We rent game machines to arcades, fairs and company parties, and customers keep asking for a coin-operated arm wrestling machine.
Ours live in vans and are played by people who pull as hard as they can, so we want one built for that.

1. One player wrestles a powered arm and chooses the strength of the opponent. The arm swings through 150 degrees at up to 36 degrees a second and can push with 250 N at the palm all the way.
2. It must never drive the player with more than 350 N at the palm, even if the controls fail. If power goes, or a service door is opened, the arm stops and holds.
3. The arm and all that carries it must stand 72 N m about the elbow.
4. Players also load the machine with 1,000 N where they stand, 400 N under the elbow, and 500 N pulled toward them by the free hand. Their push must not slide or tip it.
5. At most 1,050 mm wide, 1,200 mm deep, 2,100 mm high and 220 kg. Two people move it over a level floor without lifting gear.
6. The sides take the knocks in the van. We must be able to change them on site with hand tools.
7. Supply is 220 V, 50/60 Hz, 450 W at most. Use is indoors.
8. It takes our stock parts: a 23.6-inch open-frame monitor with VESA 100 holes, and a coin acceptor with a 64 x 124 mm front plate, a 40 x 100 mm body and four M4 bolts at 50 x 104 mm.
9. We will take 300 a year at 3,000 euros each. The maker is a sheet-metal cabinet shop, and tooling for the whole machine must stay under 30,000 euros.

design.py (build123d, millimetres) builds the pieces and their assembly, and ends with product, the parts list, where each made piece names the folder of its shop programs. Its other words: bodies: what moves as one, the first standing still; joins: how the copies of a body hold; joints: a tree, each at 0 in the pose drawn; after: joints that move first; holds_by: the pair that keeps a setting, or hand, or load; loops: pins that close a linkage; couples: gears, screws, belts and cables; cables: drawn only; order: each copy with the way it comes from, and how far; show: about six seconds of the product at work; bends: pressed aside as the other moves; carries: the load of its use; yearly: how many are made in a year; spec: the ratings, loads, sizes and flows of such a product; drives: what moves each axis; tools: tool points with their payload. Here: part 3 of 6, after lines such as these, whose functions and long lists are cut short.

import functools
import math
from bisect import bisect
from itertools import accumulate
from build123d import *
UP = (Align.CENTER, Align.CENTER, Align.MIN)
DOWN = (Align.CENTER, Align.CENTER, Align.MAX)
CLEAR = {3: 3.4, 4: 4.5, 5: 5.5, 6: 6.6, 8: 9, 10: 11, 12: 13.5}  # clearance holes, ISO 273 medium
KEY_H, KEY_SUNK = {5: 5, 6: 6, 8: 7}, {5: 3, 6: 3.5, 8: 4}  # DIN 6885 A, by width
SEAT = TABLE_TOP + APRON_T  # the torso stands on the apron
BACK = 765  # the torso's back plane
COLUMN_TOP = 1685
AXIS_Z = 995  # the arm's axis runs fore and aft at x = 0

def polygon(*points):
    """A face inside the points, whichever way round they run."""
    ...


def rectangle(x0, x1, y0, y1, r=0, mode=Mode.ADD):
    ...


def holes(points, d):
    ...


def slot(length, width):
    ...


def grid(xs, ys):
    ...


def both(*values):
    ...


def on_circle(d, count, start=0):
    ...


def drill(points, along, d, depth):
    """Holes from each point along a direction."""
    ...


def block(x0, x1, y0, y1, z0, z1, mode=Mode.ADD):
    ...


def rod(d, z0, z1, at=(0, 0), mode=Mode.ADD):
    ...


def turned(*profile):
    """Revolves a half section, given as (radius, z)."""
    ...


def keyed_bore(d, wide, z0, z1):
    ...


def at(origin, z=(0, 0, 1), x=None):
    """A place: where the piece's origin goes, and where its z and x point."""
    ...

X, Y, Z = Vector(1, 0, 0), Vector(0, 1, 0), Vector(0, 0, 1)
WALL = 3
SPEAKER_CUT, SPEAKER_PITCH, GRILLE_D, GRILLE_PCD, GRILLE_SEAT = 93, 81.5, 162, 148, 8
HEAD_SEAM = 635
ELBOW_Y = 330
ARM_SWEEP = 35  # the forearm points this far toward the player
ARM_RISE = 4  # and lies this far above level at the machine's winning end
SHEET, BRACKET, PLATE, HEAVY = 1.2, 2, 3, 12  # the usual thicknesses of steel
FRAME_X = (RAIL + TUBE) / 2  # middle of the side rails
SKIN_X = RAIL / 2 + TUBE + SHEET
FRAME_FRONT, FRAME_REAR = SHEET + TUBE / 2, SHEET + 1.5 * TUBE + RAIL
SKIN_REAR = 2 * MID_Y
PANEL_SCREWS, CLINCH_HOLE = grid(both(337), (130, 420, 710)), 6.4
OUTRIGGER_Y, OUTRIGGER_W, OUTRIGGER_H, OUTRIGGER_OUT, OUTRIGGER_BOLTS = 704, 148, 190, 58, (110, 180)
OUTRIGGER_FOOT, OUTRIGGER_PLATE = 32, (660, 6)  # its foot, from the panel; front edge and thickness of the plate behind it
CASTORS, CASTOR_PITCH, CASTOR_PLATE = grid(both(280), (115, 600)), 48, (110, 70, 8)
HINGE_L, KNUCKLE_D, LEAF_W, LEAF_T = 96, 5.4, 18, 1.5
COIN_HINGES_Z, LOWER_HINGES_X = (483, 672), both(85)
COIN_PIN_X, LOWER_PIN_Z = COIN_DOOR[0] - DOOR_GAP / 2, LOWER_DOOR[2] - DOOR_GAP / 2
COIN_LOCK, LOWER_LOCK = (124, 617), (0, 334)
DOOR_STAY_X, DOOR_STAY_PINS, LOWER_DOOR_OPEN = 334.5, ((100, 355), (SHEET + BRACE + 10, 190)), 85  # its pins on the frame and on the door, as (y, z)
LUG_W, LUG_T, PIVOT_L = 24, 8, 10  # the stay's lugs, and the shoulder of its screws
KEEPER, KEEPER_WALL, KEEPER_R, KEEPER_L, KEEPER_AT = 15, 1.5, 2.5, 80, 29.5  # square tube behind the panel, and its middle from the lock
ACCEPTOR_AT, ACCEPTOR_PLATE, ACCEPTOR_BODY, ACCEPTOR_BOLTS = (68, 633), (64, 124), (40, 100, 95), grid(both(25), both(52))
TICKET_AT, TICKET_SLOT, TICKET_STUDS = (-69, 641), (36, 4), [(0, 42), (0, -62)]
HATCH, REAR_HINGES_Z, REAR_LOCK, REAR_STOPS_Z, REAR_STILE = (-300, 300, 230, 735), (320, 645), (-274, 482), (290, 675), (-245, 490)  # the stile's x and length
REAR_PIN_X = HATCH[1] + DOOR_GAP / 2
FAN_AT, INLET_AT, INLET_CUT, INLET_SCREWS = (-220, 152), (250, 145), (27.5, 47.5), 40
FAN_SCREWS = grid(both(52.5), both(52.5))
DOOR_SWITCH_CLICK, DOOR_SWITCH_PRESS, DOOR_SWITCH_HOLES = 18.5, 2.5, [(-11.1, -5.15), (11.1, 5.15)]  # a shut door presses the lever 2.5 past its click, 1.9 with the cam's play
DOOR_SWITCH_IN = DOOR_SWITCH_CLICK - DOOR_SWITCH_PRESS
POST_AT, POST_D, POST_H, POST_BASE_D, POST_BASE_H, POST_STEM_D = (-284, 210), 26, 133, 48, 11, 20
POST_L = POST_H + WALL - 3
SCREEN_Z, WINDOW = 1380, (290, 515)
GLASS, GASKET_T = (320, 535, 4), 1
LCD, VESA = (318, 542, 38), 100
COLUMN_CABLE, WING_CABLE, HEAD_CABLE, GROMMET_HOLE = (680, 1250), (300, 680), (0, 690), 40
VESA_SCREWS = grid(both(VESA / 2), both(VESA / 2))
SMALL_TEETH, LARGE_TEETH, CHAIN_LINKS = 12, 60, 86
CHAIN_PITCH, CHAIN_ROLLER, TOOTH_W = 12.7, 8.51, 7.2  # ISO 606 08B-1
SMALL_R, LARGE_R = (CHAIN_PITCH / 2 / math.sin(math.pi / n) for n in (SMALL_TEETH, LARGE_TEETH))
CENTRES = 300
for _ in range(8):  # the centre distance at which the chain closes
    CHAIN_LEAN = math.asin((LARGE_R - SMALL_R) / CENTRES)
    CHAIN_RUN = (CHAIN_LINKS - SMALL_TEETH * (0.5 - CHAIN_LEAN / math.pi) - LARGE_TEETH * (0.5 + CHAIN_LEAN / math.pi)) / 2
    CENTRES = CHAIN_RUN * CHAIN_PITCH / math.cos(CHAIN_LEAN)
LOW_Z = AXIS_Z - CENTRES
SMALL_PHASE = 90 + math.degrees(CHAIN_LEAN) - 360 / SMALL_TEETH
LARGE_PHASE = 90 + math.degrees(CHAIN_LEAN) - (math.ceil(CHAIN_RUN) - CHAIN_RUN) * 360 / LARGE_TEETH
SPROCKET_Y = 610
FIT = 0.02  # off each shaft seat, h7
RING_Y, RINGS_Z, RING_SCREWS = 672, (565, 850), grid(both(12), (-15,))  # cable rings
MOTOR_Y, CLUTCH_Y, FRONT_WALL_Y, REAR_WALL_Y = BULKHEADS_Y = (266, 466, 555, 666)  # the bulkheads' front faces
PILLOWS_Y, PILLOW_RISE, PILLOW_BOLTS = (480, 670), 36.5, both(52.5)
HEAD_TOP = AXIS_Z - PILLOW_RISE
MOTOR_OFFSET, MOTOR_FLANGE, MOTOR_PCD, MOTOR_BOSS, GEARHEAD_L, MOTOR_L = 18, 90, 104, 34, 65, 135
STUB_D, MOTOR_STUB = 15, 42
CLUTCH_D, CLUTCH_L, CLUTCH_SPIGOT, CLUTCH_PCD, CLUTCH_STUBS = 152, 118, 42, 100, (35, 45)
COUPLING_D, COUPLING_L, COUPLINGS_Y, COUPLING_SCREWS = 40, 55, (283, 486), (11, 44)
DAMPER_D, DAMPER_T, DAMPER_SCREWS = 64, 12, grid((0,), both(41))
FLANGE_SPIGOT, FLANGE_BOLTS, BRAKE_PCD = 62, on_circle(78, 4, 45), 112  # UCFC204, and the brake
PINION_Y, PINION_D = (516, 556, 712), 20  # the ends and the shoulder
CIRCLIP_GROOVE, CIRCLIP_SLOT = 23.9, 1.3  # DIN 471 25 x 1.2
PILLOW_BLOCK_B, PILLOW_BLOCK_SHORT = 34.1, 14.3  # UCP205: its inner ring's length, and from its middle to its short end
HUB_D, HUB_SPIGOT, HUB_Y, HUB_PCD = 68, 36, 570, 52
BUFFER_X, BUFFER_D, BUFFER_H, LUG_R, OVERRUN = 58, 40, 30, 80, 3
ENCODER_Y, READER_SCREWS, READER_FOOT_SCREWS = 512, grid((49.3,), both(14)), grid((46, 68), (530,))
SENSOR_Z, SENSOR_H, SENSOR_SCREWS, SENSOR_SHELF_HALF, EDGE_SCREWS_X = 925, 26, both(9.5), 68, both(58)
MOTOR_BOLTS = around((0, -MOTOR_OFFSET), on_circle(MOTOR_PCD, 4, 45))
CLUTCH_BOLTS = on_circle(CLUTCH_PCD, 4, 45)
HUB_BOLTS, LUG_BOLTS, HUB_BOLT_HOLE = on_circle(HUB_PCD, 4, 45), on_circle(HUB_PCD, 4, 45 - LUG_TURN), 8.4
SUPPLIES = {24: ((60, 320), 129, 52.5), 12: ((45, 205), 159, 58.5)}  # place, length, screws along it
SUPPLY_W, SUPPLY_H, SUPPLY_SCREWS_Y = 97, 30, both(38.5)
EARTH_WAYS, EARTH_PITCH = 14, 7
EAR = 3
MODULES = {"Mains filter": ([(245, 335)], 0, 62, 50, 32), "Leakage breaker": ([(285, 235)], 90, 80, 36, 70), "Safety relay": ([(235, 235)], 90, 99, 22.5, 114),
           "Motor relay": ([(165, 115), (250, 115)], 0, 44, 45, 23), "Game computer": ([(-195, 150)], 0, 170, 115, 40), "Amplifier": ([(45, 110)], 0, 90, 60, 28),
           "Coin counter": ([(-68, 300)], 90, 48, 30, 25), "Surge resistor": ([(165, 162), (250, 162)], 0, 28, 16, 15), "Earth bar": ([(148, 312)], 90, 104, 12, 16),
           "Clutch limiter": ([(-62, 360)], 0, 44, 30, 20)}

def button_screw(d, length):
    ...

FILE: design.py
# ---- Bought units, drawn to their outside sizes
def hinge_leaf(moving):
    """Weld-on butt hinge: the pin runs along Y in the middle of the sheet, the leaves lie behind the sheet."""
    s, step = 1 if moving else -1, HINGE_L / 5
    with BuildPart() as leaf:
        block(min(0, s * LEAF_W), max(0, s * LEAF_W), -HINGE_L / 2, HINGE_L / 2, -SHEET / 2 - LEAF_T, -SHEET / 2)
        for k in range(5):
            own = k % 2 == moving
            with Locations(at((0, (k - 2) * step, 0), Y)):
                Cylinder(KNUCKLE_D / 2 + 0.3 * (not own), step + (-0.2 if own else 0.2), mode=Mode.ADD if own else Mode.SUBTRACT)
        with Locations(at((0, 0, 0), Y)):
            Cylinder(1.4 + 0.05 * moving, HINGE_L - 1, mode=Mode.SUBTRACT if moving else Mode.ADD)
    return leaf.part


LOCK_L, LOCK_CAM = SHEET + KEEPER + 0.4, 36  # the cam passes 0.6 behind its keeper


def make_lock_barrel():
    with BuildPart() as barrel:
        rod(19, -LOCK_L, 0)
        Box(19, 16, 2 * LOCK_L, mode=Mode.INTERSECT)
        turned((0, 0), (11.5, 0), (11.5, 1.5), (10.5, 2.5), (0, 2.5))
        rod(13.1, -LOCK_L, 3, mode=Mode.SUBTRACT)
    return barrel.part


def make_lock_plug():
    with BuildPart() as plug:
        rod(13, -LOCK_L - 0.2, 2.5)
        block(-3.5, 3.5, -3.5, 3.5, -LOCK_L - 2.2, -LOCK_L)
        block(-1.1, 1.1, -3.9, 3.9, -9, 3, Mode.SUBTRACT)
        rod(4, -LOCK_L - 2.2, -11, mode=Mode.SUBTRACT)
    return plug.part


def make_lock_cam():
    with BuildPart() as cam:
        with BuildSketch(Plane.XY.offset(-LOCK_L - 2.2)):
            rectangle(-8, LOCK_CAM, -8, 8, 5)
            Rectangle(7, 7, mode=Mode.SUBTRACT)
        extrude(amount=2)
    return cam.part


def door_pin(turn):
    """The stay's pin on the lower door, as (y, z), with the door this far open."""
    hinge = Vector(0, SHEET / 2, LOWER_PIN_Z)
    return tuple((Vector(0, *DOOR_STAY_PINS[1]) - hinge).rotate(Axis.X, turn) + hinge)[1:]


DOOR_STAY_L, DOOR_STAY_OUT = (math.dist(DOOR_STAY_PINS[0], door_pin(turn)) for turn in (0, LOWER_DOOR_OPEN))
STAY_EYES = (-3.5, -6.5)  # where the shoulder screws' heads bear, from the stay's middle


def stay_eye(x, z):
    rod(14, z + 0.1, z + PIVOT_L - 0.1, (x, 0))
    rod(7.1, z, z + PIVOT_L, (x, 0), Mode.SUBTRACT)


def make_door_stay_sleeve():
    """Its eye is the origin; the friction shoe and the end stop are inside."""
    with BuildPart() as sleeve:
        block(0, DOOR_STAY_L - 22, -7, 7, -3.3, 3.3)
        block(10, DOOR_STAY_L, -5.1, 5.1, -1.6, 1.6, Mode.SUBTRACT)
        stay_eye(0, STAY_EYES[0])
    return sleeve.part


def make_door_stay_rod():
    with BuildPart() as bar:
        block(12, DOOR_STAY_L, -5, 5, -1.5, 1.5)
        stay_eye(DOOR_STAY_L, STAY_EYES[1])
    return bar.part


def make_pivot_screw():
    with BuildPart() as pivot:
        turned((0, -PIVOT_L - 7), (2.5, -PIVOT_L - 7), (2.5, -PIVOT_L), (3.5, -PIVOT_L), (3.5, 0), (5.5, 0), (5.5, 2.2), (5, 2.7), (0, 2.7))
        block(-6, 6, -0.6, 0.6, 1.4, 3, Mode.SUBTRACT)
    return pivot.part


def make_panel_screw():
    with BuildPart() as panel_screw:
        add(button_screw(5, 10))
        rod(1.2, 0, 2.6)  # the pin that keeps an ordinary key out
    return panel_screw.part


def make_clinch_nut():
    with BuildPart() as clinch:
        turned((2.5, -0.9), (CLINCH_HOLE / 2, -0.9), (CLINCH_HOLE / 2, 0), (4.35, 0), (4.35, 2), (2.5, 2))
    return clinch.part


def make_coin_acceptor():
    w, h, deep = ACCEPTOR_BODY
    with BuildPart() as acceptor:
        with BuildSketch():
            RectangleRounded(*ACCEPTOR_PLATE, 4)
            holes(ACCEPTOR_BOLTS, CLEAR[4])
        extrude(amount=3)
        with BuildSketch(Plane.XY.offset(3)):
            RectangleRounded(34, 100, 8)
        extrude(amount=6, taper=20)
        with BuildSketch():
            RectangleRounded(w, h, 1)
        extrude(amount=-deep)
        block(-1.5, 1.5, 12, 42, -20, 10, Mode.SUBTRACT)  # coin slot
        block(-4, 4, -44, -14, -15, 10, Mode.SUBTRACT)  # return
        rod(12, 9, 15, (0, -1))  # reject button
        rod(7, 3, 7, (23, 12))  # lamp
    return acceptor.part


def make_ticket_dispenser():
    with BuildPart() as unit:
        with BuildSketch():
            rectangle(-30, 30, -72, 52, 3)
            holes(TICKET_STUDS, CLEAR[4])
        extrude(amount=-2)
        block(-28, 28, -50, 30, -58, -2)
        block(-17, 17, -1, 1, -58, 0, Mode.SUBTRACT)
    return unit.part


def make_speaker_grille():
    r, high = GRILLE_D / 2, 13
    with BuildPart() as grille:
        turned((66.5, 0), (r, 0), (r - 0.5, high - 4), (r - 4, high), (62, high), (57, high - 3), (30, high + 1), (0, high + 2), (0, high), (30, high - 1), (57, high - 5), (66.5, high - 5))
        with BuildSketch():
            with PolarLocations(43, 24):
                SlotOverall(24, 4.5)
            with PolarLocations(19, 12):
                SlotOverall(16, 3.5)
        extrude(amount=high + 3, mode=Mode.SUBTRACT)
        screws = on_circle(GRILLE_PCD, 4)
        drill([(*p, 0) for p in screws], Z, CLEAR[4], high)
        drill([(*p, GRILLE_SEAT) for p in screws], Z, 8.6, high)
    return grille.part


def arcade_button(square):
    with BuildPart() as button:
        for size, z0, z1 in ((33, 0, 4), (26, 4, 7)):
            with BuildSketch(Plane.XY.offset(z0)):
                RectangleRounded(size, size, 2) if square else Circle(size / 2 - 2.5)
            extrude(amount=z1 - z0)
        fillet(button.edges().group_by(Axis.Z)[-1], 1.5)
        rod(24, -28, 0)
        block(-9, 9, -5, 5, -55, -28)  # its microswitch
    return button.part


def make_select_button():
    return arcade_button(True)


def make_start_button():
    return arcade_button(False)


def panel_button(*head):
    """For a 22 mm panel hole, with its contact block."""
    with BuildPart() as button:
        turned((0, -45), (9, -45), (9, -14), (11, -14), (11, 0), *head)
    return button.part


def make_stop_button():
    return panel_button((14.5, 0), (14.5, 8), (9, 10), (9, 16), (20, 16), (20, 23), (14, 27), (0, 28))


def make_reset_button():
    return panel_button((14.5, 0), (14.5, 10), (11.5, 11), (11.5, 9), (0, 9))


def make_grip_sleeve():
    high = POST_H + WALL - POST_BASE_H
    with BuildPart() as sleeve:
        rod(POST_D, 0, high)
        fillet(sleeve.edges().group_by(Axis.Z)[-1], 3)
        rod(POST_STEM_D - 0.4, 0, POST_L - POST_BASE_H, mode=Mode.SUBTRACT)
    return sleeve.part


def make_screen():
    w, h, deep = LCD
    with BuildPart() as screen:
        block(-w / 2, w / 2, -h / 2, h / 2, deep - 16, deep)
        block(-110, 110, -150, 150, 0, deep - 16)
        block(-WINDOW[0] / 2 - 2, WINDOW[0] / 2 + 2, -WINDOW[1] / 2 - 3, WINDOW[1] / 2 + 3, deep - 1, deep, Mode.SUBTRACT)
        drill([(*p, 0) for p in VESA_SCREWS], Z, 4, 9)
    return screen.part


def make_cover_glass():
    with BuildPart() as glass:
        Box(*GLASS, align=UP)
    return glass.part


def make_grommet():
    with BuildPart() as grommet:
        turned((16, -3), (23, -3), (23, 0), (GROMMET_HOLE / 2, 0), (GROMMET_HOLE / 2, BRACKET), (23, BRACKET), (23, BRACKET + 3), (16, BRACKET + 3))
    return grommet.part


def make_cable_ring():
    """Its back is z = 0, and the cables run along Y."""
    with BuildPart() as guide:
        with BuildSketch(Plane.XZ):
            rectangle(-38, 38, 0, 45, 3)
            rectangle(-35, 35, 3, 42, 2, Mode.SUBTRACT)
            rectangle(-1.5, 1.5, 40, 46, mode=Mode.SUBTRACT)
        extrude(amount=6, both=True)
        with BuildSketch():
            rectangle(-20, 20, -23, 0, 3)
            holes(RING_SCREWS, CLEAR[4])
        extrude(amount=3)
    return guide.part


STEP_FOOT_BASE, STEP_FOOT_STUD = 4, 20


def make_step_foot():
    """Screws up by 7.5, which leaves the machine on its castors."""
    with BuildPart() as foot:
        with BuildSketch():
            RegularPolygon(12, 6, major_radius=False)
        extrude(amount=STEP_FOOT_BASE)
        rod(8, STEP_FOOT_BASE, STEP_FOOT_BASE + STEP_FOOT_STUD)
    return foot.part


def make_levelling_foot():
    with BuildPart() as foot:
        turned((0, 0), (25, 0), (25, 4), (11, 16), (5, 16), (5, 21), (6, 21), (6, 78), (0, 78))
        with BuildSketch(Plane.XY.offset(21)):
            RegularPolygon(8.5, 6, major_radius=False)
        extrude(amount=7)
    return foot.part


def make_castor_fork():
    with BuildPart() as fork:
        with BuildSketch():
            RectangleRounded(62, 62, 5)
            holes(grid(both(CASTOR_PITCH / 2), both(CASTOR_PITCH / 2)), CLEAR[6])
        extrude(amount=-2.5)
        rod(40, -15, -2.5)
        for y in both(12):
            extrude(Plane.XZ.offset(y) * polygon((15, -15), (-15, -15), (-30, -42), (-27, -52), (-17, -52)), amount=1, both=True)
        with Locations(at((-23, 0, -45), Y)):
            Cylinder(3, 30)
    return fork.part


def make_castor_wheel():
    with BuildPart() as wheel:
        with Locations(at((-23, 0, -45), Y)):
            Cylinder(25, 20)
            Cylinder(3.05, 20, mode=Mode.SUBTRACT)
    return wheel.part


def make_buffer():
    with BuildPart() as buffer:
        rod(BUFFER_D, 0, BUFFER_H)
        rod(8, -20, 0)
    return buffer.part


def stub_key(z):
    """The 5 x 5 x 20 key that comes in a 15 mm shaft end."""
    extrude(Plane((4, 0, z), x_dir=Z, z_dir=X) * slot(20, 5), amount=STUB_D / 2 - 2, dir=X)


def make_gear_motor():
    """Its flange is z = 0, with the output shaft on the Z axis."""
    middle = (0, -MOTOR_OFFSET)
    with BuildPart() as motor:
        with BuildSketch():
            with Locations(middle):
                RectangleRounded(MOTOR_FLANGE, MOTOR_FLANGE, 6)
            holes(MOTOR_BOLTS, CLEAR[6])
        extrude(amount=GEARHEAD_L)
        rod(MOTOR_FLANGE - 2, GEARHEAD_L, GEARHEAD_L + MOTOR_L - 30, middle)
        rod(MOTOR_FLANGE + 1, GEARHEAD_L + MOTOR_L - 30, GEARHEAD_L + MOTOR_L, middle)  # fan cowl
        block(-22, 22, -MOTOR_OFFSET - 72, -MOTOR_OFFSET - 35, GEARHEAD_L + 20, GEARHEAD_L + 80)  # terminal box
        rod(MOTOR_BOSS - FIT, -5, 0)
        rod(STUB_D + 0.1, -5, 40, mode=Mode.SUBTRACT)
    return motor.part


def make_motor_shaft():
    with BuildPart() as shaft:
        rod(STUB_D, -39.9, MOTOR_STUB)
        stub_key(MOTOR_STUB - 12)
    return shaft.part


def make_clutch_stator():
    """Its mounting face is z = 0, and its input lies toward -z."""
    r = CLUTCH_D / 2
    with BuildPart() as stator:
        turned((7.55, 4), ((CLUTCH_SPIGOT - FIT) / 2, 4), ((CLUTCH_SPIGOT - FIT) / 2, 0), (60, 0), (60, -22), (r, -30), (r, 30 - CLUTCH_L), (60, 22 - CLUTCH_L), (45, -CLUTCH_L), (7.55, -CLUTCH_L),
               (7.55, 24 - CLUTCH_L), (50.5, 24 - CLUTCH_L), (50.5, -24), (7.55, -24))
        drill([(*p, 0) for p in CLUTCH_BOLTS], -Z, 6, 12)
    return stator.part


def make_clutch_input():
    with BuildPart() as rotor:
        rod(STUB_D, -CLUTCH_L - CLUTCH_STUBS[0], 25 - CLUTCH_L)
        rod(100, 24.1 - CLUTCH_L, -32)
        rod(86, 36 - CLUTCH_L, -32, mode=Mode.SUBTRACT)
        stub_key(12 - CLUTCH_L - CLUTCH_STUBS[0])
    return rotor.part


def make_clutch_output():
    with BuildPart() as rotor:
        rod(STUB_D, -25, CLUTCH_STUBS[1])
        rod(86, 38 - CLUTCH_L, -24.1)
        stub_key(CLUTCH_STUBS[1] - 12)
    return rotor.part


def make_jaw_coupling():
    r = COUPLING_D / 2
    with BuildPart() as coupling:
        turned((0, 0), (r, 0), (r, 21), (r - 1, 21), (r - 1, COUPLING_L - 21), (r, COUPLING_L - 21), (r, COUPLING_L), (0, COUPLING_L))
        keyed_bore(STUB_D, 5, 0, COUPLING_L)
        drill([(0, 0, z) for z in COUPLING_SCREWS], X, 5, r)
    return coupling.part


def make_damper_case():
    with BuildPart() as case:
        with BuildSketch():
            SlotOverall(96, 18, rotation=90)
            holes(DAMPER_SCREWS, CLEAR[5])
        extrude(amount=2)
        rod(DAMPER_D, 0, DAMPER_T)
        rod(26.1, 0, DAMPER_T, mode=Mode.SUBTRACT)
        rod(56, 4, 8, mode=Mode.SUBTRACT)
    return case.part


def make_damper_rotor():
    with BuildPart() as rotor:
        rod(26, 0, DAMPER_T)
        rod(55, 4.1, 7.9)
        keyed_bore(STUB_D, 5, 0, DAMPER_T)
    return rotor.part


def sprocket_blank(teeth, pitch_r):
    """A plate with ISO 606 teeth, centred on z = 0; a gap points along +x."""
    seat, flank, tips = 0.505 * CHAIN_ROLLER, 0.12 * CHAIN_ROLLER * (teeth + 2), pitch_r + 0.2 * CHAIN_PITCH
    t = math.radians(70 - 45 / teeth)
    end = (pitch_r - seat * math.cos(t), seat * math.sin(t))
    fx, fy = pitch_r - (seat + flank) * math.cos(t), (seat + flank) * math.sin(t)
    far, r = math.hypot(fx, fy), tips + 0.3
    turn = math.atan2(fy, fx) - math.acos((far ** 2 + r ** 2 - flank ** 2) / (2 * far * r))
    tip = (r * math.cos(turn), r * math.sin(turn))
    with BuildSketch(mode=Mode.PRIVATE) as gap:
        with BuildLine():
            ThreePointArc(end, (pitch_r - seat, 0), (end[0], -end[1]))
            RadiusArc((end[0], -end[1]), (tip[0], -tip[1]), flank)
            Polyline((tip[0], -tip[1]), (r + 1, -tip[1]), (r + 1, tip[1]), tip)
            RadiusArc(tip, end, flank)
        make_face()
    with BuildSketch(mode=Mode.PRIVATE) as wheel:
        Circle(tips)
        with PolarLocations(0, teeth):
            add(gap.sketch, mode=Mode.SUBTRACT)
    extrude(wheel.sketch, amount=TOOTH_W / 2, both=True)


SMALL_HUB_D, SMALL_L, SMALL_SCREW_Z = 34, 28, 16


def make_small_sprocket():
    with BuildPart() as sprocket:
        sprocket_blank(SMALL_TEETH, SMALL_R)
        rod(SMALL_HUB_D, 0, SMALL_L - TOOTH_W / 2)
        keyed_bore(PINION_D, 6, -TOOTH_W, SMALL_L)
        drill([(0, 0, SMALL_SCREW_Z)], Y, 6, SMALL_HUB_D)
    return sprocket.part


def make_large_sprocket():
    with BuildPart() as sprocket:
        sprocket_blank(LARGE_TEETH, LARGE_R)
        rod(HUB_SPIGOT, -TOOTH_W, TOOTH_W, mode=Mode.SUBTRACT)
        drill([(*p, -TOOTH_W) for p in on_circle(HUB_PCD, 4, 45 - ARM_RISE - LARGE_PHASE)], Z, HUB_BOLT_HOLE, 2 * TOOTH_W)
    return sprocket.part


def make_optical_switch():
    with BuildPart() as switch:
        with BuildSketch():
            RectangleRounded(26, 13.4, 2)
            holes(grid(SENSOR_SCREWS, (0,)), 3.2)
        extrude(amount=3)
        block(-3.5, 3.5, -6.7, 6.7, 3, SENSOR_H + 2)
        block(-4, 4, -2.5, 2.5, SENSOR_H - 9, SENSOR_H + 2, Mode.SUBTRACT)
    return switch.part


EARTH_TERMINALS = [((k - (EARTH_WAYS - 1) / 2) * EARTH_PITCH, 0, MODULES["Earth bar"][-1] - 5) for k in range(EARTH_WAYS)]


def eared_box(long, wide, high):
    with BuildSketch(mode=Mode.PRIVATE) as ears:
        RectangleRounded(long + 24, min(wide, 30), 3)
        holes(grid(both(long / 2 + 6), (0,)), CLEAR[4])
    with BuildSketch(mode=Mode.PRIVATE) as body:
        RectangleRounded(long, wide, 2)
    extrude(ears.sketch, amount=EAR)
    extrude(body.sketch, amount=high)


def boxed_unit(name):
    _, _, long, wide, high = MODULES[name]
    with BuildPart() as unit:
        eared_box(long, wide, high)
        for x in both(long / 2 - 7):  # terminals
            block(x - 4, x + 4, 4 - wide / 2, wide / 2 - 4, high - 5, high, Mode.SUBTRACT)
    return unit.part


def make_earth_bar():
    with BuildPart() as bar:
        eared_box(*MODULES["Earth bar"][2:])
        drill(EARTH_TERMINALS, Z, 4.5, 5)
    return bar.part


def power_supply(volts):
    _, long, x = SUPPLIES[volts]
    with BuildPart() as supply:
        Box(long, SUPPLY_W, SUPPLY_H, align=UP)
        block(long / 2 - 17, long / 2, 2 - SUPPLY_W / 2, SUPPLY_W / 2 - 2, 16, SUPPLY_H, Mode.SUBTRACT)  # terminals
        with BuildSketch(Plane.XY.offset(SUPPLY_H)):
            with Locations((-10, 0)), GridLocations(10, 0, 9, 1):
                SlotOverall(70, 4, rotation=90)
        extrude(amount=-2, mode=Mode.SUBTRACT)
        drill([(*p, 0) for p in grid(both(x), SUPPLY_SCREWS_Y)], Z, 3, 4)
    return supply.part


def make_run_capacitor():
    with BuildPart() as capacitor:
        rod(35, 0, 70)
        rod(8, -10, 0)
        for x in both(7):
            block(x - 0.4, x + 0.4, -3.15, 3.15, 70, 79)
    return capacitor.part


def make_mains_inlet():
    with BuildPart() as inlet:
        with BuildSketch():
            RectangleRounded(31, 51.5, 2)
            SlotOverall(50, 10)
            holes(grid(both(INLET_SCREWS / 2), (0,)), CLEAR[3])
        extrude(amount=3)
        block(-13.5, 13.5, -23.5, 23.5, -28, 0)
        block(-12, 12, -21, -4, -14, 3, Mode.SUBTRACT)  # for the cord's C13 plug
        block(-9, 9, 9, 20, 3, 7)  # rocker
    return inlet.part


def make_door_switch():
    with BuildPart() as switch:
        with BuildSketch():
            RectangleRounded(27.8, 15.9, 2)
            holes(DOOR_SWITCH_HOLES, 3.1)
        extrude(amount=10.3)
    return switch.part


def make_door_switch_lever():
    """A spring steel leaf as the shut door bends it, DOOR_SWITCH_PRESS past its click; its tip is drawn 0.6 into the door."""
    foot, tip = 15.9 / 2, DOOR_SWITCH_IN + 0.6
    with BuildPart() as lever:
        with BuildSketch(Plane.XY.offset(3)):
            add(polygon((-12, foot), (-6, foot), (26, tip - 0.4), (26, tip), (-6, foot + 0.4), (-12, foot + 0.4)))
        extrude(amount=4.3)
    return lever.part


def make_fan():
    with BuildPart() as fan:
        with BuildSketch():
            RectangleRounded(120, 120, 6)
            holes([(0, 0)], 115.6)
            holes(FAN_SCREWS, 4.3)
        extrude(amount=25)
        for turn in (20, 110):
            Box(117, 5, 3, rotation=(0, 0, turn), align=UP)
        rod(42, 0, 6)
        rod(4, 6, 20)
    return fan.part


def make_fan_rotor():
    with BuildPart() as rotor:
        rod(42, 6.5, 23)
        with PolarLocations(37, 7), Locations((0, 0, 14.5)):
            Box(36, 20, 1.4, rotation=(35, 0, 0))
        rod(4.1, 6, 20.1, mode=Mode.SUBTRACT)
    return rotor.part


# Pillow block UCP205
PILLOW_BLOCK_H = 36.5  # shaft height
PILLOW_BLOCK_L = 140  # length of the foot
PILLOW_BLOCK_A = 38  # width of the foot
PILLOW_BLOCK_E = 105  # bolt spacing
PILLOW_BLOCK_HOLE = 13  # bolt slot width
PILLOW_BLOCK_SLOT = 18  # bolt slot length
PILLOW_BLOCK_G = 15  # foot thickness at the bolts
PILLOW_BLOCK_TOP = 71  # height in all
PILLOW_BLOCK_BODY = 27  # width of the housing round the bearing
PILLOW_BLOCK_BORE = 25  # shaft diameter
PILLOW_BLOCK_SEAT = 52  # ball seat of the insert
PILLOW_BLOCK_BO = 17  # insert's outer ring width
PILLOW_BLOCK_RIM = 33.7  # inner ring's outside

PILLOW_GRUB_Z = PILLOW_BLOCK_B - 5  # grub screws from the short end
GRUB, GRUB_L, GRUB_WAYS = 6, 5, [X.rotate(Axis.Z, turn) for turn in both(60)]  # two in each inner ring


def make_pillow_block_housing():
    hub = PILLOW_BLOCK_TOP - PILLOW_BLOCK_H
    with BuildPart() as housing:
        with BuildSketch():
            RectangleRounded(PILLOW_BLOCK_L, PILLOW_BLOCK_A, 0.3 * PILLOW_BLOCK_A)
        extrude(amount=PILLOW_BLOCK_G)
        fillet(housing.edges().group_by(Axis.Z)[-1], 2)
        with BuildSketch(Plane.XZ):
            with Locations((0, PILLOW_BLOCK_H)):
                Circle(hub)
            Polygon((-1.12 * hub, 0.5 * PILLOW_BLOCK_G), (1.12 * hub, 0.5 * PILLOW_BLOCK_G), (hub, PILLOW_BLOCK_H), (-hub, PILLOW_BLOCK_H), align=None)
        extrude(amount=PILLOW_BLOCK_BODY / 2, both=True)
        split(bisect_by=Plane.XY)  # nothing hangs below the foot
        with Locations(Pos(0, 0, PILLOW_BLOCK_H) * Rot(0, 40, 0)):  # the grease nipple
            Cylinder(3.5, hub + 3, align=(Align.CENTER, Align.CENTER, Align.MIN))
            Cylinder(2.2, hub + 7, align=(Align.CENTER, Align.CENTER, Align.MIN))
        with Locations((0, 0, PILLOW_BLOCK_H)):
            Sphere(PILLOW_BLOCK_SEAT / 2 + 0.2, mode=Mode.SUBTRACT)  # the insert swivels in this seat
        with Locations((0, PILLOW_BLOCK_BODY / 2, PILLOW_BLOCK_H)):
            Box(PILLOW_BLOCK_BO + 0.6, PILLOW_BLOCK_BODY, PILLOW_BLOCK_SEAT + 0.4, mode=Mode.SUBTRACT)  # the insert goes in here, turned on edge
        Box(1.7 * hub, PILLOW_BLOCK_A - 14, 0.6 * PILLOW_BLOCK_G, mode=Mode.SUBTRACT)  # hollow below
        with BuildSketch():
            with Locations((-PILLOW_BLOCK_E / 2, 0), (PILLOW_BLOCK_E / 2, 0)):
                SlotOverall(PILLOW_BLOCK_SLOT, PILLOW_BLOCK_HOLE)
        extrude(amount=PILLOW_BLOCK_G, mode=Mode.SUBTRACT)
    return housing.part


def make_pillow_block_outer_ring():
    with BuildPart() as ring:
        Sphere(PILLOW_BLOCK_SEAT / 2)
        Cylinder(PILLOW_BLOCK_SEAT, PILLOW_BLOCK_BO, mode=Mode.INTERSECT)
        Cylinder(PILLOW_BLOCK_RIM / 2 + 0.05, PILLOW_BLOCK_BO, mode=Mode.SUBTRACT)
        with Locations((0, 0, -PILLOW_BLOCK_BO / 2), (0, 0, PILLOW_BLOCK_BO / 2)):
            Cylinder(0.2 * PILLOW_BLOCK_RIM + 0.3 * PILLOW_BLOCK_SEAT, 2.4, mode=Mode.SUBTRACT)  # the seals lie a little deep
    return ring.part


def make_pillow_block_inner_ring():
    with BuildPart() as ring:
        Cylinder(PILLOW_BLOCK_RIM / 2, PILLOW_BLOCK_B, align=(Align.CENTER, Align.CENTER, Align.MIN))
        chamfer(ring.edges().filter_by(GeomType.CIRCLE), 0.6)
        Cylinder(PILLOW_BLOCK_BORE / 2, 3 * PILLOW_BLOCK_B, mode=Mode.SUBTRACT)
        for way in GRUB_WAYS:
            drill([(0, 0, PILLOW_GRUB_Z)], way, GRUB, PILLOW_BLOCK_RIM)
    return ring.part


# Piloted flanged bearing unit UCFC204
FLANGE_D = 100  # diameter of the flange
FLANGE_HOLE = 12  # bolt hole
FLANGE_T = 7  # flange thickness
FLANGE_SPIGOT_L = 5  # length of the spigot
FLANGE_HUB = 20.5  # height of the housing
FLANGE_I = 10  # height of the bearing's middle
FLANGE_SEAT = 47  # ball seat of the insert
FLANGE_B = 31  # inner ring's length
FLANGE_SHORT = 12.7  # inner ring from the middle to its short end
FLANGE_BO = 17  # insert's outer ring width
FLANGE_RIM = 28.2  # inner ring's outside
FLANGE_GRUB_Z = FLANGE_B - 4.8  # grub screws from the short end


def make_flange_housing():
    hub = FLANGE_SEAT / 2 + 5
    with BuildPart() as housing:
        with BuildSketch():
            Circle(FLANGE_D / 2)
            holes(FLANGE_BOLTS, FLANGE_HOLE)
        extrude(amount=FLANGE_T)
        rod(FLANGE_SPIGOT - FIT, -FLANGE_SPIGOT_L, 0)
        with Locations((0, 0, FLANGE_T)):
            Cone(hub, hub - 1, FLANGE_HUB - FLANGE_T, align=UP)
        with Locations(at((0, 0, (FLANGE_T + FLANGE_HUB) / 2), X)):  # the grease nipple
            Cylinder(3.5, hub + 4, align=UP)
            Cylinder(2.2, hub + 8, align=UP)
        with Locations((0, 0, FLANGE_I)):
            Sphere(FLANGE_SEAT / 2 + 0.05, mode=Mode.SUBTRACT)  # the insert swivels in this seat
            Box(FLANGE_SEAT + 0.1, FLANGE_BO + 0.6, FLANGE_HUB, align=DOWN, mode=Mode.SUBTRACT)  # the insert goes in here, turned on edge
        rod(FLANGE_SEAT + 2, -FLANGE_SPIGOT_L, 1, mode=Mode.SUBTRACT)  # the back is hollow
    return housing.part


def make_flange_outer_ring():
    with BuildPart() as ring:
        Sphere(FLANGE_SEAT / 2)
        Cylinder(FLANGE_SEAT, FLANGE_BO, mode=Mode.INTERSECT)
        Cylinder(FLANGE_RIM / 2 + 0.05, FLANGE_BO, mode=Mode.SUBTRACT)
        with Locations((0, 0, -FLANGE_BO / 2), (0, 0, FLANGE_BO / 2)):
            Cylinder(0.2 * FLANGE_RIM + 0.3 * FLANGE_SEAT, 2.4, mode=Mode.SUBTRACT)  # the seals lie a little deep
    return ring.part


def make_flange_inner_ring():
    with BuildPart() as ring:
        Cylinder(FLANGE_RIM / 2, FLANGE_B, align=UP)
        chamfer(ring.edges().filter_by(GeomType.CIRCLE), 0.6)
        Cylinder(PINION_D / 2, 3 * FLANGE_B, mode=Mode.SUBTRACT)
        for way in GRUB_WAYS:
            drill([(0, 0, FLANGE_GRUB_Z)], way, GRUB, FLANGE_RIM)
    return ring.part


# Shaft circlip DIN 471 25 x 1.2
CIRCLIP_T = 1.2  # ring thickness
CIRCLIP_LUG = 4.4  # height of the lugs, across the ring
CIRCLIP_B = 3  # ring's width opposite the gap
CIRCLIP_HOLE = 2  # plier holes
CIRCLIP_WIDE = 4  # width of a lug, along the ring
CIRCLIP_GAP = 4.2  # gap between the lugs, fitted


def make_circlip_ring():
    inner = CIRCLIP_GROOVE / 2  # it sits on the groove's floor
    across = CIRCLIP_GAP / 2 + CIRCLIP_WIDE / 2  # from the middle to a plier hole
    with BuildPart() as ring:
        with BuildSketch() as flat:
            with Locations((0, 0.2 * CIRCLIP_B)):
                Circle(inner + 0.8 * CIRCLIP_B)  # off centre: the ring thins towards its lugs
            with Locations((-across, -0.6 * inner), (across, -0.6 * inner)):
                Rectangle(CIRCLIP_WIDE, inner + CIRCLIP_LUG, align=(Align.CENTER, Align.MAX))
            Circle(inner + CIRCLIP_LUG, mode=Mode.INTERSECT)
            Circle(inner, mode=Mode.SUBTRACT)
            Rectangle(CIRCLIP_GAP, inner + 2 * CIRCLIP_LUG, align=(Align.CENTER, Align.MAX), mode=Mode.SUBTRACT)
            fillet(flat.vertices(), 0.15 * CIRCLIP_B)
            down = math.sqrt((inner + CIRCLIP_LUG - CIRCLIP_HOLE) ** 2 - across**2)
            holes(grid(both(across), (-down,)), CIRCLIP_HOLE)  # for the pliers
        extrude(amount=CIRCLIP_T)
    return ring.part


# Roller chain 08B-1
ROLLER_CHAIN_PITCH = CHAIN_PITCH  # pitch
ROLLER_CHAIN_LINKS = CHAIN_LINKS  # length in pitches, an even number
ROLLER_CHAIN_ROLLER = CHAIN_ROLLER  # roller diameter
ROLLER_CHAIN_B1 = 7.75  # width between the inner plates
ROLLER_CHAIN_B2 = 11.3  # width over an inner link
ROLLER_CHAIN_PIN = 4.45  # pin diameter
ROLLER_CHAIN_PIN_L = 17.0  # pin length: width over the whole chain
ROLLER_CHAIN_H = 11.81  # plate height
ROLLER_CHAIN_WAIST = 9.4  # plate height in its middle; H where the plates are straight
ROLLER_CHAIN_ROWS = [0]  # middle of each row of rollers
ROLLER_CHAIN_PLATES = [[-6.475, 1.55], [6.475, 1.55]]  # outer plates: middle and thickness of each
ROLLER_CHAIN_N1 = SMALL_TEETH  # teeth of sprocket 1
ROLLER_CHAIN_N2 = LARGE_TEETH  # teeth of sprocket 2
ROLLER_CHAIN_C = CENTRES  # distance between the sprockets' axes


def roller_chain_helper():
    # where each link's middle lies: the pins step by one pitch, clockwise from the top of sprocket 1
    r1, r2 = [ROLLER_CHAIN_PITCH / 2 / math.sin(math.pi / n) for n in (ROLLER_CHAIN_N1, ROLLER_CHAIN_N2)]
    a = math.asin((r1 - r2) / ROLLER_CHAIN_C)
    run, wrap2 = ROLLER_CHAIN_C * math.cos(a) / ROLLER_CHAIN_PITCH, ROLLER_CHAIN_N2 * (0.5 - a / math.pi)  # in pitches
    pins = []
    for s in range(ROLLER_CHAIN_LINKS):
        if s < run:  # upper run
            pins.append(Vector(r1 * math.sin(a), r1 * math.cos(a)) + Vector(math.cos(a), -math.sin(a)) * s * ROLLER_CHAIN_PITCH)
        elif s < run + wrap2:  # round sprocket 2
            pins.append(Vector(ROLLER_CHAIN_C, 0) + Vector(0, r2).rotate(Axis.Z, -math.degrees(a) - (s - run) * 360 / ROLLER_CHAIN_N2))
        elif s < 2 * run + wrap2:  # lower run
            pins.append(Vector(ROLLER_CHAIN_C + r2 * math.sin(a), -r2 * math.cos(a)) - Vector(math.cos(a), math.sin(a)) * (s - run - wrap2) * ROLLER_CHAIN_PITCH)
        else:  # round sprocket 1
            pins.append(Vector(0, -r1).rotate(Axis.Z, math.degrees(a) - (s - 2 * run - wrap2) * 360 / ROLLER_CHAIN_N1))
    return [Location((p + q) / 2, (0, 0, math.degrees(math.atan2(q.Y - p.Y, q.X - p.X)))) for p, q in zip(pins, pins[1:] + pins[:1])]


def inner_links():
    with BuildPart() as link:
        for z in ROLLER_CHAIN_ROWS:
            with BuildSketch(Plane.XY.offset(z - ROLLER_CHAIN_B2 / 2)):
                SlotCenterToCenter(ROLLER_CHAIN_PITCH, ROLLER_CHAIN_H)
                if ROLLER_CHAIN_WAIST < ROLLER_CHAIN_H:
                    with Locations((0, (ROLLER_CHAIN_WAIST + ROLLER_CHAIN_PITCH) / 2), (0, -(ROLLER_CHAIN_WAIST + ROLLER_CHAIN_PITCH) / 2)):
                        Circle(ROLLER_CHAIN_PITCH / 2, mode=Mode.SUBTRACT)
            extrude(amount=ROLLER_CHAIN_B2)
            with Locations((0, 0, z)):
                Box(2 * ROLLER_CHAIN_PITCH + ROLLER_CHAIN_H, ROLLER_CHAIN_H, ROLLER_CHAIN_B1, mode=Mode.SUBTRACT)  # between the two plates
            with Locations((-ROLLER_CHAIN_PITCH / 2, 0, z), (ROLLER_CHAIN_PITCH / 2, 0, z)):
                Cylinder(ROLLER_CHAIN_ROLLER / 2, ROLLER_CHAIN_B1)
        with Locations((-ROLLER_CHAIN_PITCH / 2, 0), (ROLLER_CHAIN_PITCH / 2, 0)):
            Cylinder(ROLLER_CHAIN_PIN / 2 + 0.04, 2 * ROLLER_CHAIN_PIN_L, mode=Mode.SUBTRACT)
    return [link.part.solid().moved(place) for place in roller_chain_helper()[::2]]


def outer_links():
    with BuildPart() as link:
        for z, thick in ROLLER_CHAIN_PLATES:
            with BuildSketch(Plane.XY.offset(z - thick / 2)):
                SlotCenterToCenter(ROLLER_CHAIN_PITCH, ROLLER_CHAIN_H)
                if ROLLER_CHAIN_WAIST < ROLLER_CHAIN_H:
                    with Locations((0, (ROLLER_CHAIN_WAIST + ROLLER_CHAIN_PITCH) / 2), (0, -(ROLLER_CHAIN_WAIST + ROLLER_CHAIN_PITCH) / 2)):
                        Circle(ROLLER_CHAIN_PITCH / 2, mode=Mode.SUBTRACT)
            extrude(amount=thick)
        with Locations((-ROLLER_CHAIN_PITCH / 2, 0), (ROLLER_CHAIN_PITCH / 2, 0)):
            Cylinder(ROLLER_CHAIN_PIN / 2, ROLLER_CHAIN_PIN_L)
    return [link.part.solid().moved(place) for place in roller_chain_helper()[1::2]]


def make_roller_chain():
    return Part(Compound(inner_links() + outer_links()).wrapped)


# Spring-applied brake, 16 N m
SPRING_BRAKE_OD = 128  # coil body's diameter
SPRING_BRAKE_L = 57.4  # length from the mounting face
SPRING_BRAKE_PCD = BRAKE_PCD  # circle of the three mounting screws
SPRING_BRAKE_HOLE = 6.4  # hole for a mounting screw
SPRING_BRAKE_SLEEVE = 10  # diameter of the spacer sleeves round the screws
SPRING_BRAKE_FLANGE = 9  # thickness of the steel flange on z = 0; 0 if the disc rubs on the machine's own face
SPRING_BRAKE_DISC = 9  # friction disc's thickness
SPRING_BRAKE_PLATE = 7  # armature plate's thickness
SPRING_BRAKE_GAP = 0.2  # air gap when braked
SPRING_BRAKE_BORE = PINION_D  # hub's bore, H7
SPRING_BRAKE_KEY = 6  # keyway's width
SPRING_BRAKE_KH = 2.8  # keyway's depth in the hub
SPRING_BRAKE_HUB = 34  # hub's outer diameter
SPRING_BRAKE_HL = 20  # hub's length
SPRING_BRAKE_WIRE = 1.8  # lead's outer diameter


def spring_brake_helper(d, low, high):
    """Upright round bars where the three screws pass."""
    with BuildPart() as bars:
        with Locations(*[(SPRING_BRAKE_PCD / 2 * math.cos(math.radians(a)), SPRING_BRAKE_PCD / 2 * math.sin(math.radians(a)), (low + high) / 2) for a in (90, 210, 330)]):
            Cylinder(d / 2, high - low)
    return bars.part


def make_spring_brake_body():
    low = SPRING_BRAKE_FLANGE + SPRING_BRAKE_DISC + SPRING_BRAKE_PLATE + SPRING_BRAKE_GAP
    with BuildPart() as body:
        with Locations((0, 0, (low + SPRING_BRAKE_L) / 2)):
            Cylinder(SPRING_BRAKE_OD / 2, SPRING_BRAKE_L - low)
        chamfer(body.edges().group_by(Axis.Z)[-1], 0.01 * SPRING_BRAKE_OD)
        with Locations((0, 0, SPRING_BRAKE_L)):
            Cylinder(SPRING_BRAKE_PCD * 0.36, 1.6, mode=Mode.SUBTRACT)  # shallow recess on the back
        add(spring_brake_helper(SPRING_BRAKE_SLEEVE, 0, low + 1))
        if SPRING_BRAKE_FLANGE:
            with Locations((0, 0, SPRING_BRAKE_FLANGE / 2)):
                Cylinder(SPRING_BRAKE_OD / 2, SPRING_BRAKE_FLANGE)
        with Locations((0, 0, SPRING_BRAKE_L / 2)):
            Cylinder(SPRING_BRAKE_HUB / 2 + 0.5, SPRING_BRAKE_L, mode=Mode.SUBTRACT)
        add(spring_brake_helper(SPRING_BRAKE_HOLE, 0, SPRING_BRAKE_L), mode=Mode.SUBTRACT)
        with Locations((0, -SPRING_BRAKE_OD / 2, low + 0.3 * (SPRING_BRAKE_L - low))):
            Box(2 * SPRING_BRAKE_WIRE + 1, 6, SPRING_BRAKE_WIRE + 1, mode=Mode.SUBTRACT)  # where the leads come out
    return body.part


def make_spring_brake_plate():
    low = SPRING_BRAKE_FLANGE + SPRING_BRAKE_DISC
    with BuildPart() as plate:
        with Locations((0, 0, low + SPRING_BRAKE_PLATE / 2)):
            Cylinder(SPRING_BRAKE_OD / 2 - 0.5, SPRING_BRAKE_PLATE)
            Cylinder(SPRING_BRAKE_HUB / 2 + 0.5, SPRING_BRAKE_PLATE, mode=Mode.SUBTRACT)
        add(spring_brake_helper(SPRING_BRAKE_SLEEVE + 0.4, low, low + SPRING_BRAKE_PLATE), mode=Mode.SUBTRACT)  # it slides on the sleeves
    return plate.part


def make_spring_brake_rotor():
    with BuildPart() as rotor:
        with Locations((0, 0, SPRING_BRAKE_FLANGE + SPRING_BRAKE_DISC / 2)):
            Cylinder((SPRING_BRAKE_PCD - SPRING_BRAKE_SLEEVE) / 2 - 1, SPRING_BRAKE_DISC)
        with Locations((0, 0, SPRING_BRAKE_FLANGE + SPRING_BRAKE_HL / 2)):
            Cylinder(SPRING_BRAKE_HUB / 2, SPRING_BRAKE_HL)
            Cylinder(SPRING_BRAKE_BORE / 2, SPRING_BRAKE_HL, mode=Mode.SUBTRACT)
            Box(SPRING_BRAKE_KEY, SPRING_BRAKE_BORE / 2 + SPRING_BRAKE_KH, SPRING_BRAKE_HL, align=(Align.CENTER, Align.MIN, Align.CENTER), mode=Mode.SUBTRACT)
    return rotor.part


# Magnetic encoder
MAGNETIC_ENCODER_D = 63.66  # ring diameter over its magnetic rim
MAGNETIC_ENCODER_BORE = 25  # bore, H7
MAGNETIC_ENCODER_WIDE = 10  # width of the magnetic rim
MAGNETIC_ENCODER_HUB = 39  # hub diameter
MAGNETIC_ENCODER_TALL = 18  # ring height with its hub
MAGNETIC_ENCODER_SET = 4  # set screws, two at 90 degrees
MAGNETIC_ENCODER_VERNIER = 0  # poles on a second track, by which the reader knows its place in the turn; 0 if incremental
MAGNETIC_ENCODER_GAP = 0.5  # air gap as drawn
MAGNETIC_ENCODER_RL = 35  # reader length, along the rim
MAGNETIC_ENCODER_RH = 25  # reader depth, away from the ring
MAGNETIC_ENCODER_RT = 10  # reader thickness, along the shaft
MAGNETIC_ENCODER_RS = 28  # between the reader's two M3 screws
MAGNETIC_ENCODER_RX = 17  # from the reader's sensing face to its screws
MAGNETIC_ENCODER_CABLE = 4.5  # cable diameter


def make_magnetic_encoder_reader():
    face = MAGNETIC_ENCODER_D / 2 + MAGNETIC_ENCODER_GAP
    with BuildPart() as reader:
        with Locations((face, 0, 0)):
            Box(MAGNETIC_ENCODER_RH, MAGNETIC_ENCODER_RL, MAGNETIC_ENCODER_RT, align=(Align.MIN, Align.CENTER, Align.MIN))
        fillet(reader.edges().filter_by(Axis.Z), 1.5)
        chamfer(reader.faces().sort_by(Axis.Z)[-1].edges(), 0.5)
        for wide, deep in ((3.4, MAGNETIC_ENCODER_RT), (5.8, 3.2)):  # slots for M3 socket heads, to set the air gap
            with BuildSketch(Plane.XY.offset(MAGNETIC_ENCODER_RT)):
                with Locations((face + MAGNETIC_ENCODER_RX, -MAGNETIC_ENCODER_RS / 2), (face + MAGNETIC_ENCODER_RX, MAGNETIC_ENCODER_RS / 2)):
                    SlotCenterToCenter(2, wide)
            extrude(amount=-deep, mode=Mode.SUBTRACT)
        with Locations(Location((face + MAGNETIC_ENCODER_RH, 0, MAGNETIC_ENCODER_RT / 2), (0, 90, 0))):
            Cylinder(MAGNETIC_ENCODER_CABLE / 2 + 1.2, 4, align=(Align.CENTER, Align.CENTER, Align.MIN))  # the cable's sleeve
        with Locations((face + 4, 0, MAGNETIC_ENCODER_RT)):
            Cylinder(1, 0.6, mode=Mode.SUBTRACT)  # marks the sensing point
    return reader.part


def make_magnetic_encoder_ring():
    up = (Align.CENTER, Align.CENTER, Align.MIN)
    with BuildPart() as ring:
        Cylinder(MAGNETIC_ENCODER_D / 2, MAGNETIC_ENCODER_WIDE, align=up)
        for z in (0, MAGNETIC_ENCODER_WIDE - 0.4):  # the edges of the magnetic rim, 1.5 mm thick
            with BuildSketch(Plane.XY.offset(z)):
                Circle(MAGNETIC_ENCODER_D / 2 - 1.5)
                Circle(MAGNETIC_ENCODER_D / 2 - 1.8, mode=Mode.SUBTRACT)
            extrude(amount=0.4, mode=Mode.SUBTRACT)
        if MAGNETIC_ENCODER_VERNIER:
            with BuildSketch(Plane.XY.offset(MAGNETIC_ENCODER_WIDE / 2 - 0.15)):  # parts the two tracks
                Circle(MAGNETIC_ENCODER_D / 2 + 1)
                Circle(MAGNETIC_ENCODER_D / 2 - 0.2, mode=Mode.SUBTRACT)
            extrude(amount=0.3, mode=Mode.SUBTRACT)
        Cylinder(MAGNETIC_ENCODER_HUB / 2, MAGNETIC_ENCODER_TALL, align=up)
        chamfer(ring.edges().group_by(Axis.Z)[-1], 0.5)
        Cylinder(MAGNETIC_ENCODER_BORE / 2, MAGNETIC_ENCODER_TALL, align=up, mode=Mode.SUBTRACT)
        for turn in (0, 90):
            with Locations(Location((0, 0, MAGNETIC_ENCODER_WIDE + 4), (-turn, 90 - turn, 0))):
                Cylinder(MAGNETIC_ENCODER_SET / 2, MAGNETIC_ENCODER_HUB, align=up, mode=Mode.SUBTRACT)
    return ring.part


# Loudspeaker
SPEAKER_FRAME_W = 102  # frame's width, both ways
SPEAKER_FRAME_DEEP = 37  # depth behind the flange
SPEAKER_FRAME_CUT = 93  # cut-out
SPEAKER_FRAME_PITCH = 81.5  # between the screw holes, both ways
SPEAKER_FRAME_HOLE = 4.5  # screw hole
SPEAKER_FRAME_TRAY = 21  # basket depth
SPEAKER_FRAME_MAG = 60  # magnet diameter
SPEAKER_FRAME_MAG_T = 10  # magnet thickness
SPEAKER_FRAME_MAG_ID = 32  # magnet's hole
SPEAKER_FRAME_PLATE = 3  # thickness of each steel plate at the magnet


def make_speaker_frame_frame():
    a, b = SPEAKER_FRAME_CUT / 2 - 1.5, min(SPEAKER_FRAME_MAG / 2 + 3, SPEAKER_FRAME_CUT / 2 - 2)
    with BuildPart() as frame:
        with BuildSketch(Plane.XZ):  # 0.8 mm sheet, pressed to a bowl
            with BuildLine():
                Polyline((0, -SPEAKER_FRAME_TRAY), (b, -SPEAKER_FRAME_TRAY), (a + 0.9, 0), (a + 0.9, 0.8), (a, 0.8), (b - 0.9, -SPEAKER_FRAME_TRAY + 0.8), (0, -SPEAKER_FRAME_TRAY + 0.8), close=True)
            make_face()
        revolve(axis=Axis.Z)
        with PolarLocations((a + b) / 2, 4):
            with Locations((0, 0, -SPEAKER_FRAME_TRAY * 0.48)):
                Box(12, SPEAKER_FRAME_CUT * 0.42, SPEAKER_FRAME_TRAY * 0.5, mode=Mode.SUBTRACT)  # windows behind the cone
        with BuildSketch():
            with BuildSketch(mode=Mode.PRIVATE) as rounds:
                Circle(SPEAKER_FRAME_W / 2)
                with GridLocations(SPEAKER_FRAME_PITCH, SPEAKER_FRAME_PITCH, 2, 2):
                    Circle(SPEAKER_FRAME_HOLE)
            make_hull(rounds.sketch.edges())
            Circle(a, mode=Mode.SUBTRACT)
            with GridLocations(SPEAKER_FRAME_PITCH, SPEAKER_FRAME_PITCH, 2, 2):
                Circle(SPEAKER_FRAME_HOLE / 2, mode=Mode.SUBTRACT)
        extrude(amount=0.8)
        with Locations((0, 0, -SPEAKER_FRAME_TRAY), (0, 0, -SPEAKER_FRAME_TRAY - SPEAKER_FRAME_PLATE - SPEAKER_FRAME_MAG_T)):
            Cylinder(SPEAKER_FRAME_MAG / 2 - 1, SPEAKER_FRAME_PLATE, align=(Align.CENTER, Align.CENTER, Align.MAX))
        with Locations((0, 0, -SPEAKER_FRAME_TRAY)):
            Cylinder(SPEAKER_FRAME_MAG_ID / 2 - 2, SPEAKER_FRAME_DEEP - SPEAKER_FRAME_TRAY, align=(Align.CENTER, Align.CENTER, Align.MAX))  # the pole
    return frame.part


def make_speaker_frame_magnet():
    with BuildPart() as magnet:
        with Locations((0, 0, -SPEAKER_FRAME_TRAY - SPEAKER_FRAME_PLATE)):
            Cylinder(SPEAKER_FRAME_MAG / 2, SPEAKER_FRAME_MAG_T, align=(Align.CENTER, Align.CENTER, Align.MAX))
            Cylinder(SPEAKER_FRAME_MAG_ID / 2, SPEAKER_FRAME_MAG_T, align=(Align.CENTER, Align.CENTER, Align.MAX), mode=Mode.SUBTRACT)
        chamfer(magnet.edges().filter_by(GeomType.CIRCLE), 0.5)
    return magnet.part


def make_speaker_frame_cone():
    a, c, low, roll = SPEAKER_FRAME_CUT / 2 - 1.5, SPEAKER_FRAME_MAG_ID / 2 - 1.4, -SPEAKER_FRAME_TRAY + 2.5, 0.08 * SPEAKER_FRAME_W
    with BuildPart() as cone:
        with BuildSketch(Plane.XZ):  # edge, half-round roll, cone and dust cap: one curve drawn twice, 0.4 mm apart
            with BuildLine():
                for z in (0.8, 1.2):
                    Line((a + 1.5, z), (a - 0.5, z))
                    ThreePointArc((a - 0.5, z), (a - 0.5 - roll / 2, z + 0.35 * roll), (a - 0.5 - roll, z))
                    Line((a - 0.5 - roll, z), (c, low + z))
                    ThreePointArc((c, low + z), (c / 2, low + z + 0.26 * c), (0, low + z + 0.35 * c))
                Line((a + 1.5, 0.8), (a + 1.5, 1.2))
                Line((0, low + 0.35 * c + 0.8), (0, low + 0.35 * c + 1.2))
            make_face()
        revolve(axis=Axis.Z)
        with BuildSketch(Plane.XY.offset(0.8)):  # the card ring that holds the edge down
            Circle(SPEAKER_FRAME_W / 2 - 0.5)
            Circle(a + 0.5, mode=Mode.SUBTRACT)
            with GridLocations(SPEAKER_FRAME_PITCH, SPEAKER_FRAME_PITCH, 2, 2):
                Circle(SPEAKER_FRAME_HOLE, mode=Mode.SUBTRACT)
        extrude(amount=1.2)
    return cone.part


def make_speaker_frame_terminals():
    inner = SPEAKER_FRAME_MAG / 2 - 0.9
    long = min(SPEAKER_FRAME_CUT / 2 - 0.8, SPEAKER_FRAME_MAG / 2 + 8) - inner  # so that the tags pass the cut-out
    with BuildPart() as terminals:
        with Locations((0, -inner, -SPEAKER_FRAME_TRAY)):
            Box(10, 2.8, 1, align=(Align.CENTER, Align.MAX, Align.MAX))  # fibre board under the bowl's floor
        with Locations((-3, -inner, -SPEAKER_FRAME_TRAY - 1), (3, -inner, -SPEAKER_FRAME_TRAY - 1)):
            Box(2.4, long, 0.5, align=(Align.CENTER, Align.MAX, Align.MAX))
    return terminals.part


# ---- Where the pieces go
def upright(x, y, z):
    """A place that faces the player: X across, Y up."""
    return at((x, y, z), -Y, X)


def backward(x, y, z):
    return at((x, y, z), Y, -X)


def sideways(side, x, y=0, z=0):
    """A place that faces the left (-1) or the right (1), with Y up."""
    return at((side * x, y, z), side * X, side * Y)


def on(place, points, z=0, flip=False):
    """Places at points of another one; flipped, they look the other way."""
    return [place * Location((*p, z), (180 * flip, 0, 0)) for p in points]


def left_and_right(*places):
    """The mirror images of places on the right, then the places themselves."""
    flip = lambda v: Vector(-v.X, v.Y, v.Z)
    return [at(flip(p.origin), flip(p.z_dir), -flip(p.x_dir)) for p in map(Plane, places)] + list(places)


def keyed(frame, middle, long, wide, d):
    return frame * at((d / 2 - KEY_SUNK[wide], 0, middle), X, Z)


def radial(frame, r, z, way=X):
    return frame * at(way * r + Z * z, way)


LEVEL = Location()
FRONT, REAR = upright(0, SHEET, 0), upright(0, SKIN_REAR, 0)
TORSO, FACE = upright(0, BACK, SEAT), upright(0, HEAD_SEAM, COLUMN_TOP)
ARM = Pos(0, ELBOW_Y, AXIS_Z) * Rot(0, -ARM_RISE, 0) * Rot(0, 0, -ARM_SWEEP)
SHAFT = at((0, 0, AXIS_Z), Y, Z) * Rot(0, 0, -ARM_RISE)
PINION = at((0, 0, LOW_Z), Y, Z) * Rot(0, 0, SMALL_PHASE)
CHAIN = at((0, SPROCKET_Y, LOW_Z), Y, Z)
MOTOR, CLUTCH = upright(0, MOTOR_Y, LOW_Z), backward(0, CLUTCH_Y, LOW_Z)
DAMPER, BRAKE = upright(0, FRONT_WALL_Y, LOW_Z), backward(0, REAR_WALL_Y + HEAVY, LOW_Z)
FLANGE_UNITS = [backward(0, FRONT_WALL_Y + HEAVY, LOW_Z), upright(0, REAR_WALL_Y, LOW_Z)]
PILLOWS = [Pos(0, y, HEAD_TOP) for y in PILLOWS_Y]
FLANGE_RINGS = [p * Location((0, 0, FLANGE_I - FLANGE_SHORT), (0, 0, 90)) for p in FLANGE_UNITS]
PILLOW_RINGS = [at((0, y + PILLOW_BLOCK_SHORT, AXIS_Z), -Y, Z) for y in PILLOWS_Y]
READER = backward(0, ENCODER_Y, AXIS_Z) * Rot(0, 0, 180)
CORNERS = grid(both(FRAME_X), (FRAME_FRONT, FRAME_REAR))
CASTOR_Z = 72
CASTOR_PLACES = [Location((x, y, CASTOR_Z), (0, 0, 180 * (x < 0))) for x, y in CASTORS]
HINGES = [*[upright(COIN_PIN_X, SHEET / 2, z) for z in COIN_HINGES_Z], *[at((x, SHEET / 2, LOWER_PIN_Z), -Y, Z) for x in LOWER_HINGES_X],
          *[backward(REAR_PIN_X, SKIN_REAR - SHEET / 2, z) for z in REAR_HINGES_Z]]
LOCKS = [upright(COIN_LOCK[0], 0, COIN_LOCK[1]), at((LOWER_LOCK[0], 0, LOWER_LOCK[1]), -Y, Z), backward(REAR_LOCK[0], SKIN_REAR, REAR_LOCK[1])]
DOOR_STAY = at((DOOR_STAY_X, *DOOR_STAY_PINS[0]), X, Vector(0, *DOOR_STAY_PINS[1]) - Vector(0, *DOOR_STAY_PINS[0]))
STAY_LUGS = [at((DOOR_STAY_X + eye + PIVOT_L, *pin), X, Y) for eye, pin in zip(STAY_EYES, DOOR_STAY_PINS)]
OUTRIGGER_FEET = grid(both(SKIN_X + OUTRIGGER_FOOT), (OUTRIGGER_Y,))
ACCEPTOR, DISPENSER = upright(ACCEPTOR_AT[0], 0, ACCEPTOR_AT[1]), upright(TICKET_AT[0], SHEET, TICKET_AT[1])
FAN, INLET = REAR * Pos(*FAN_AT, SHEET), backward(INLET_AT[0], SKIN_REAR, INLET_AT[1])
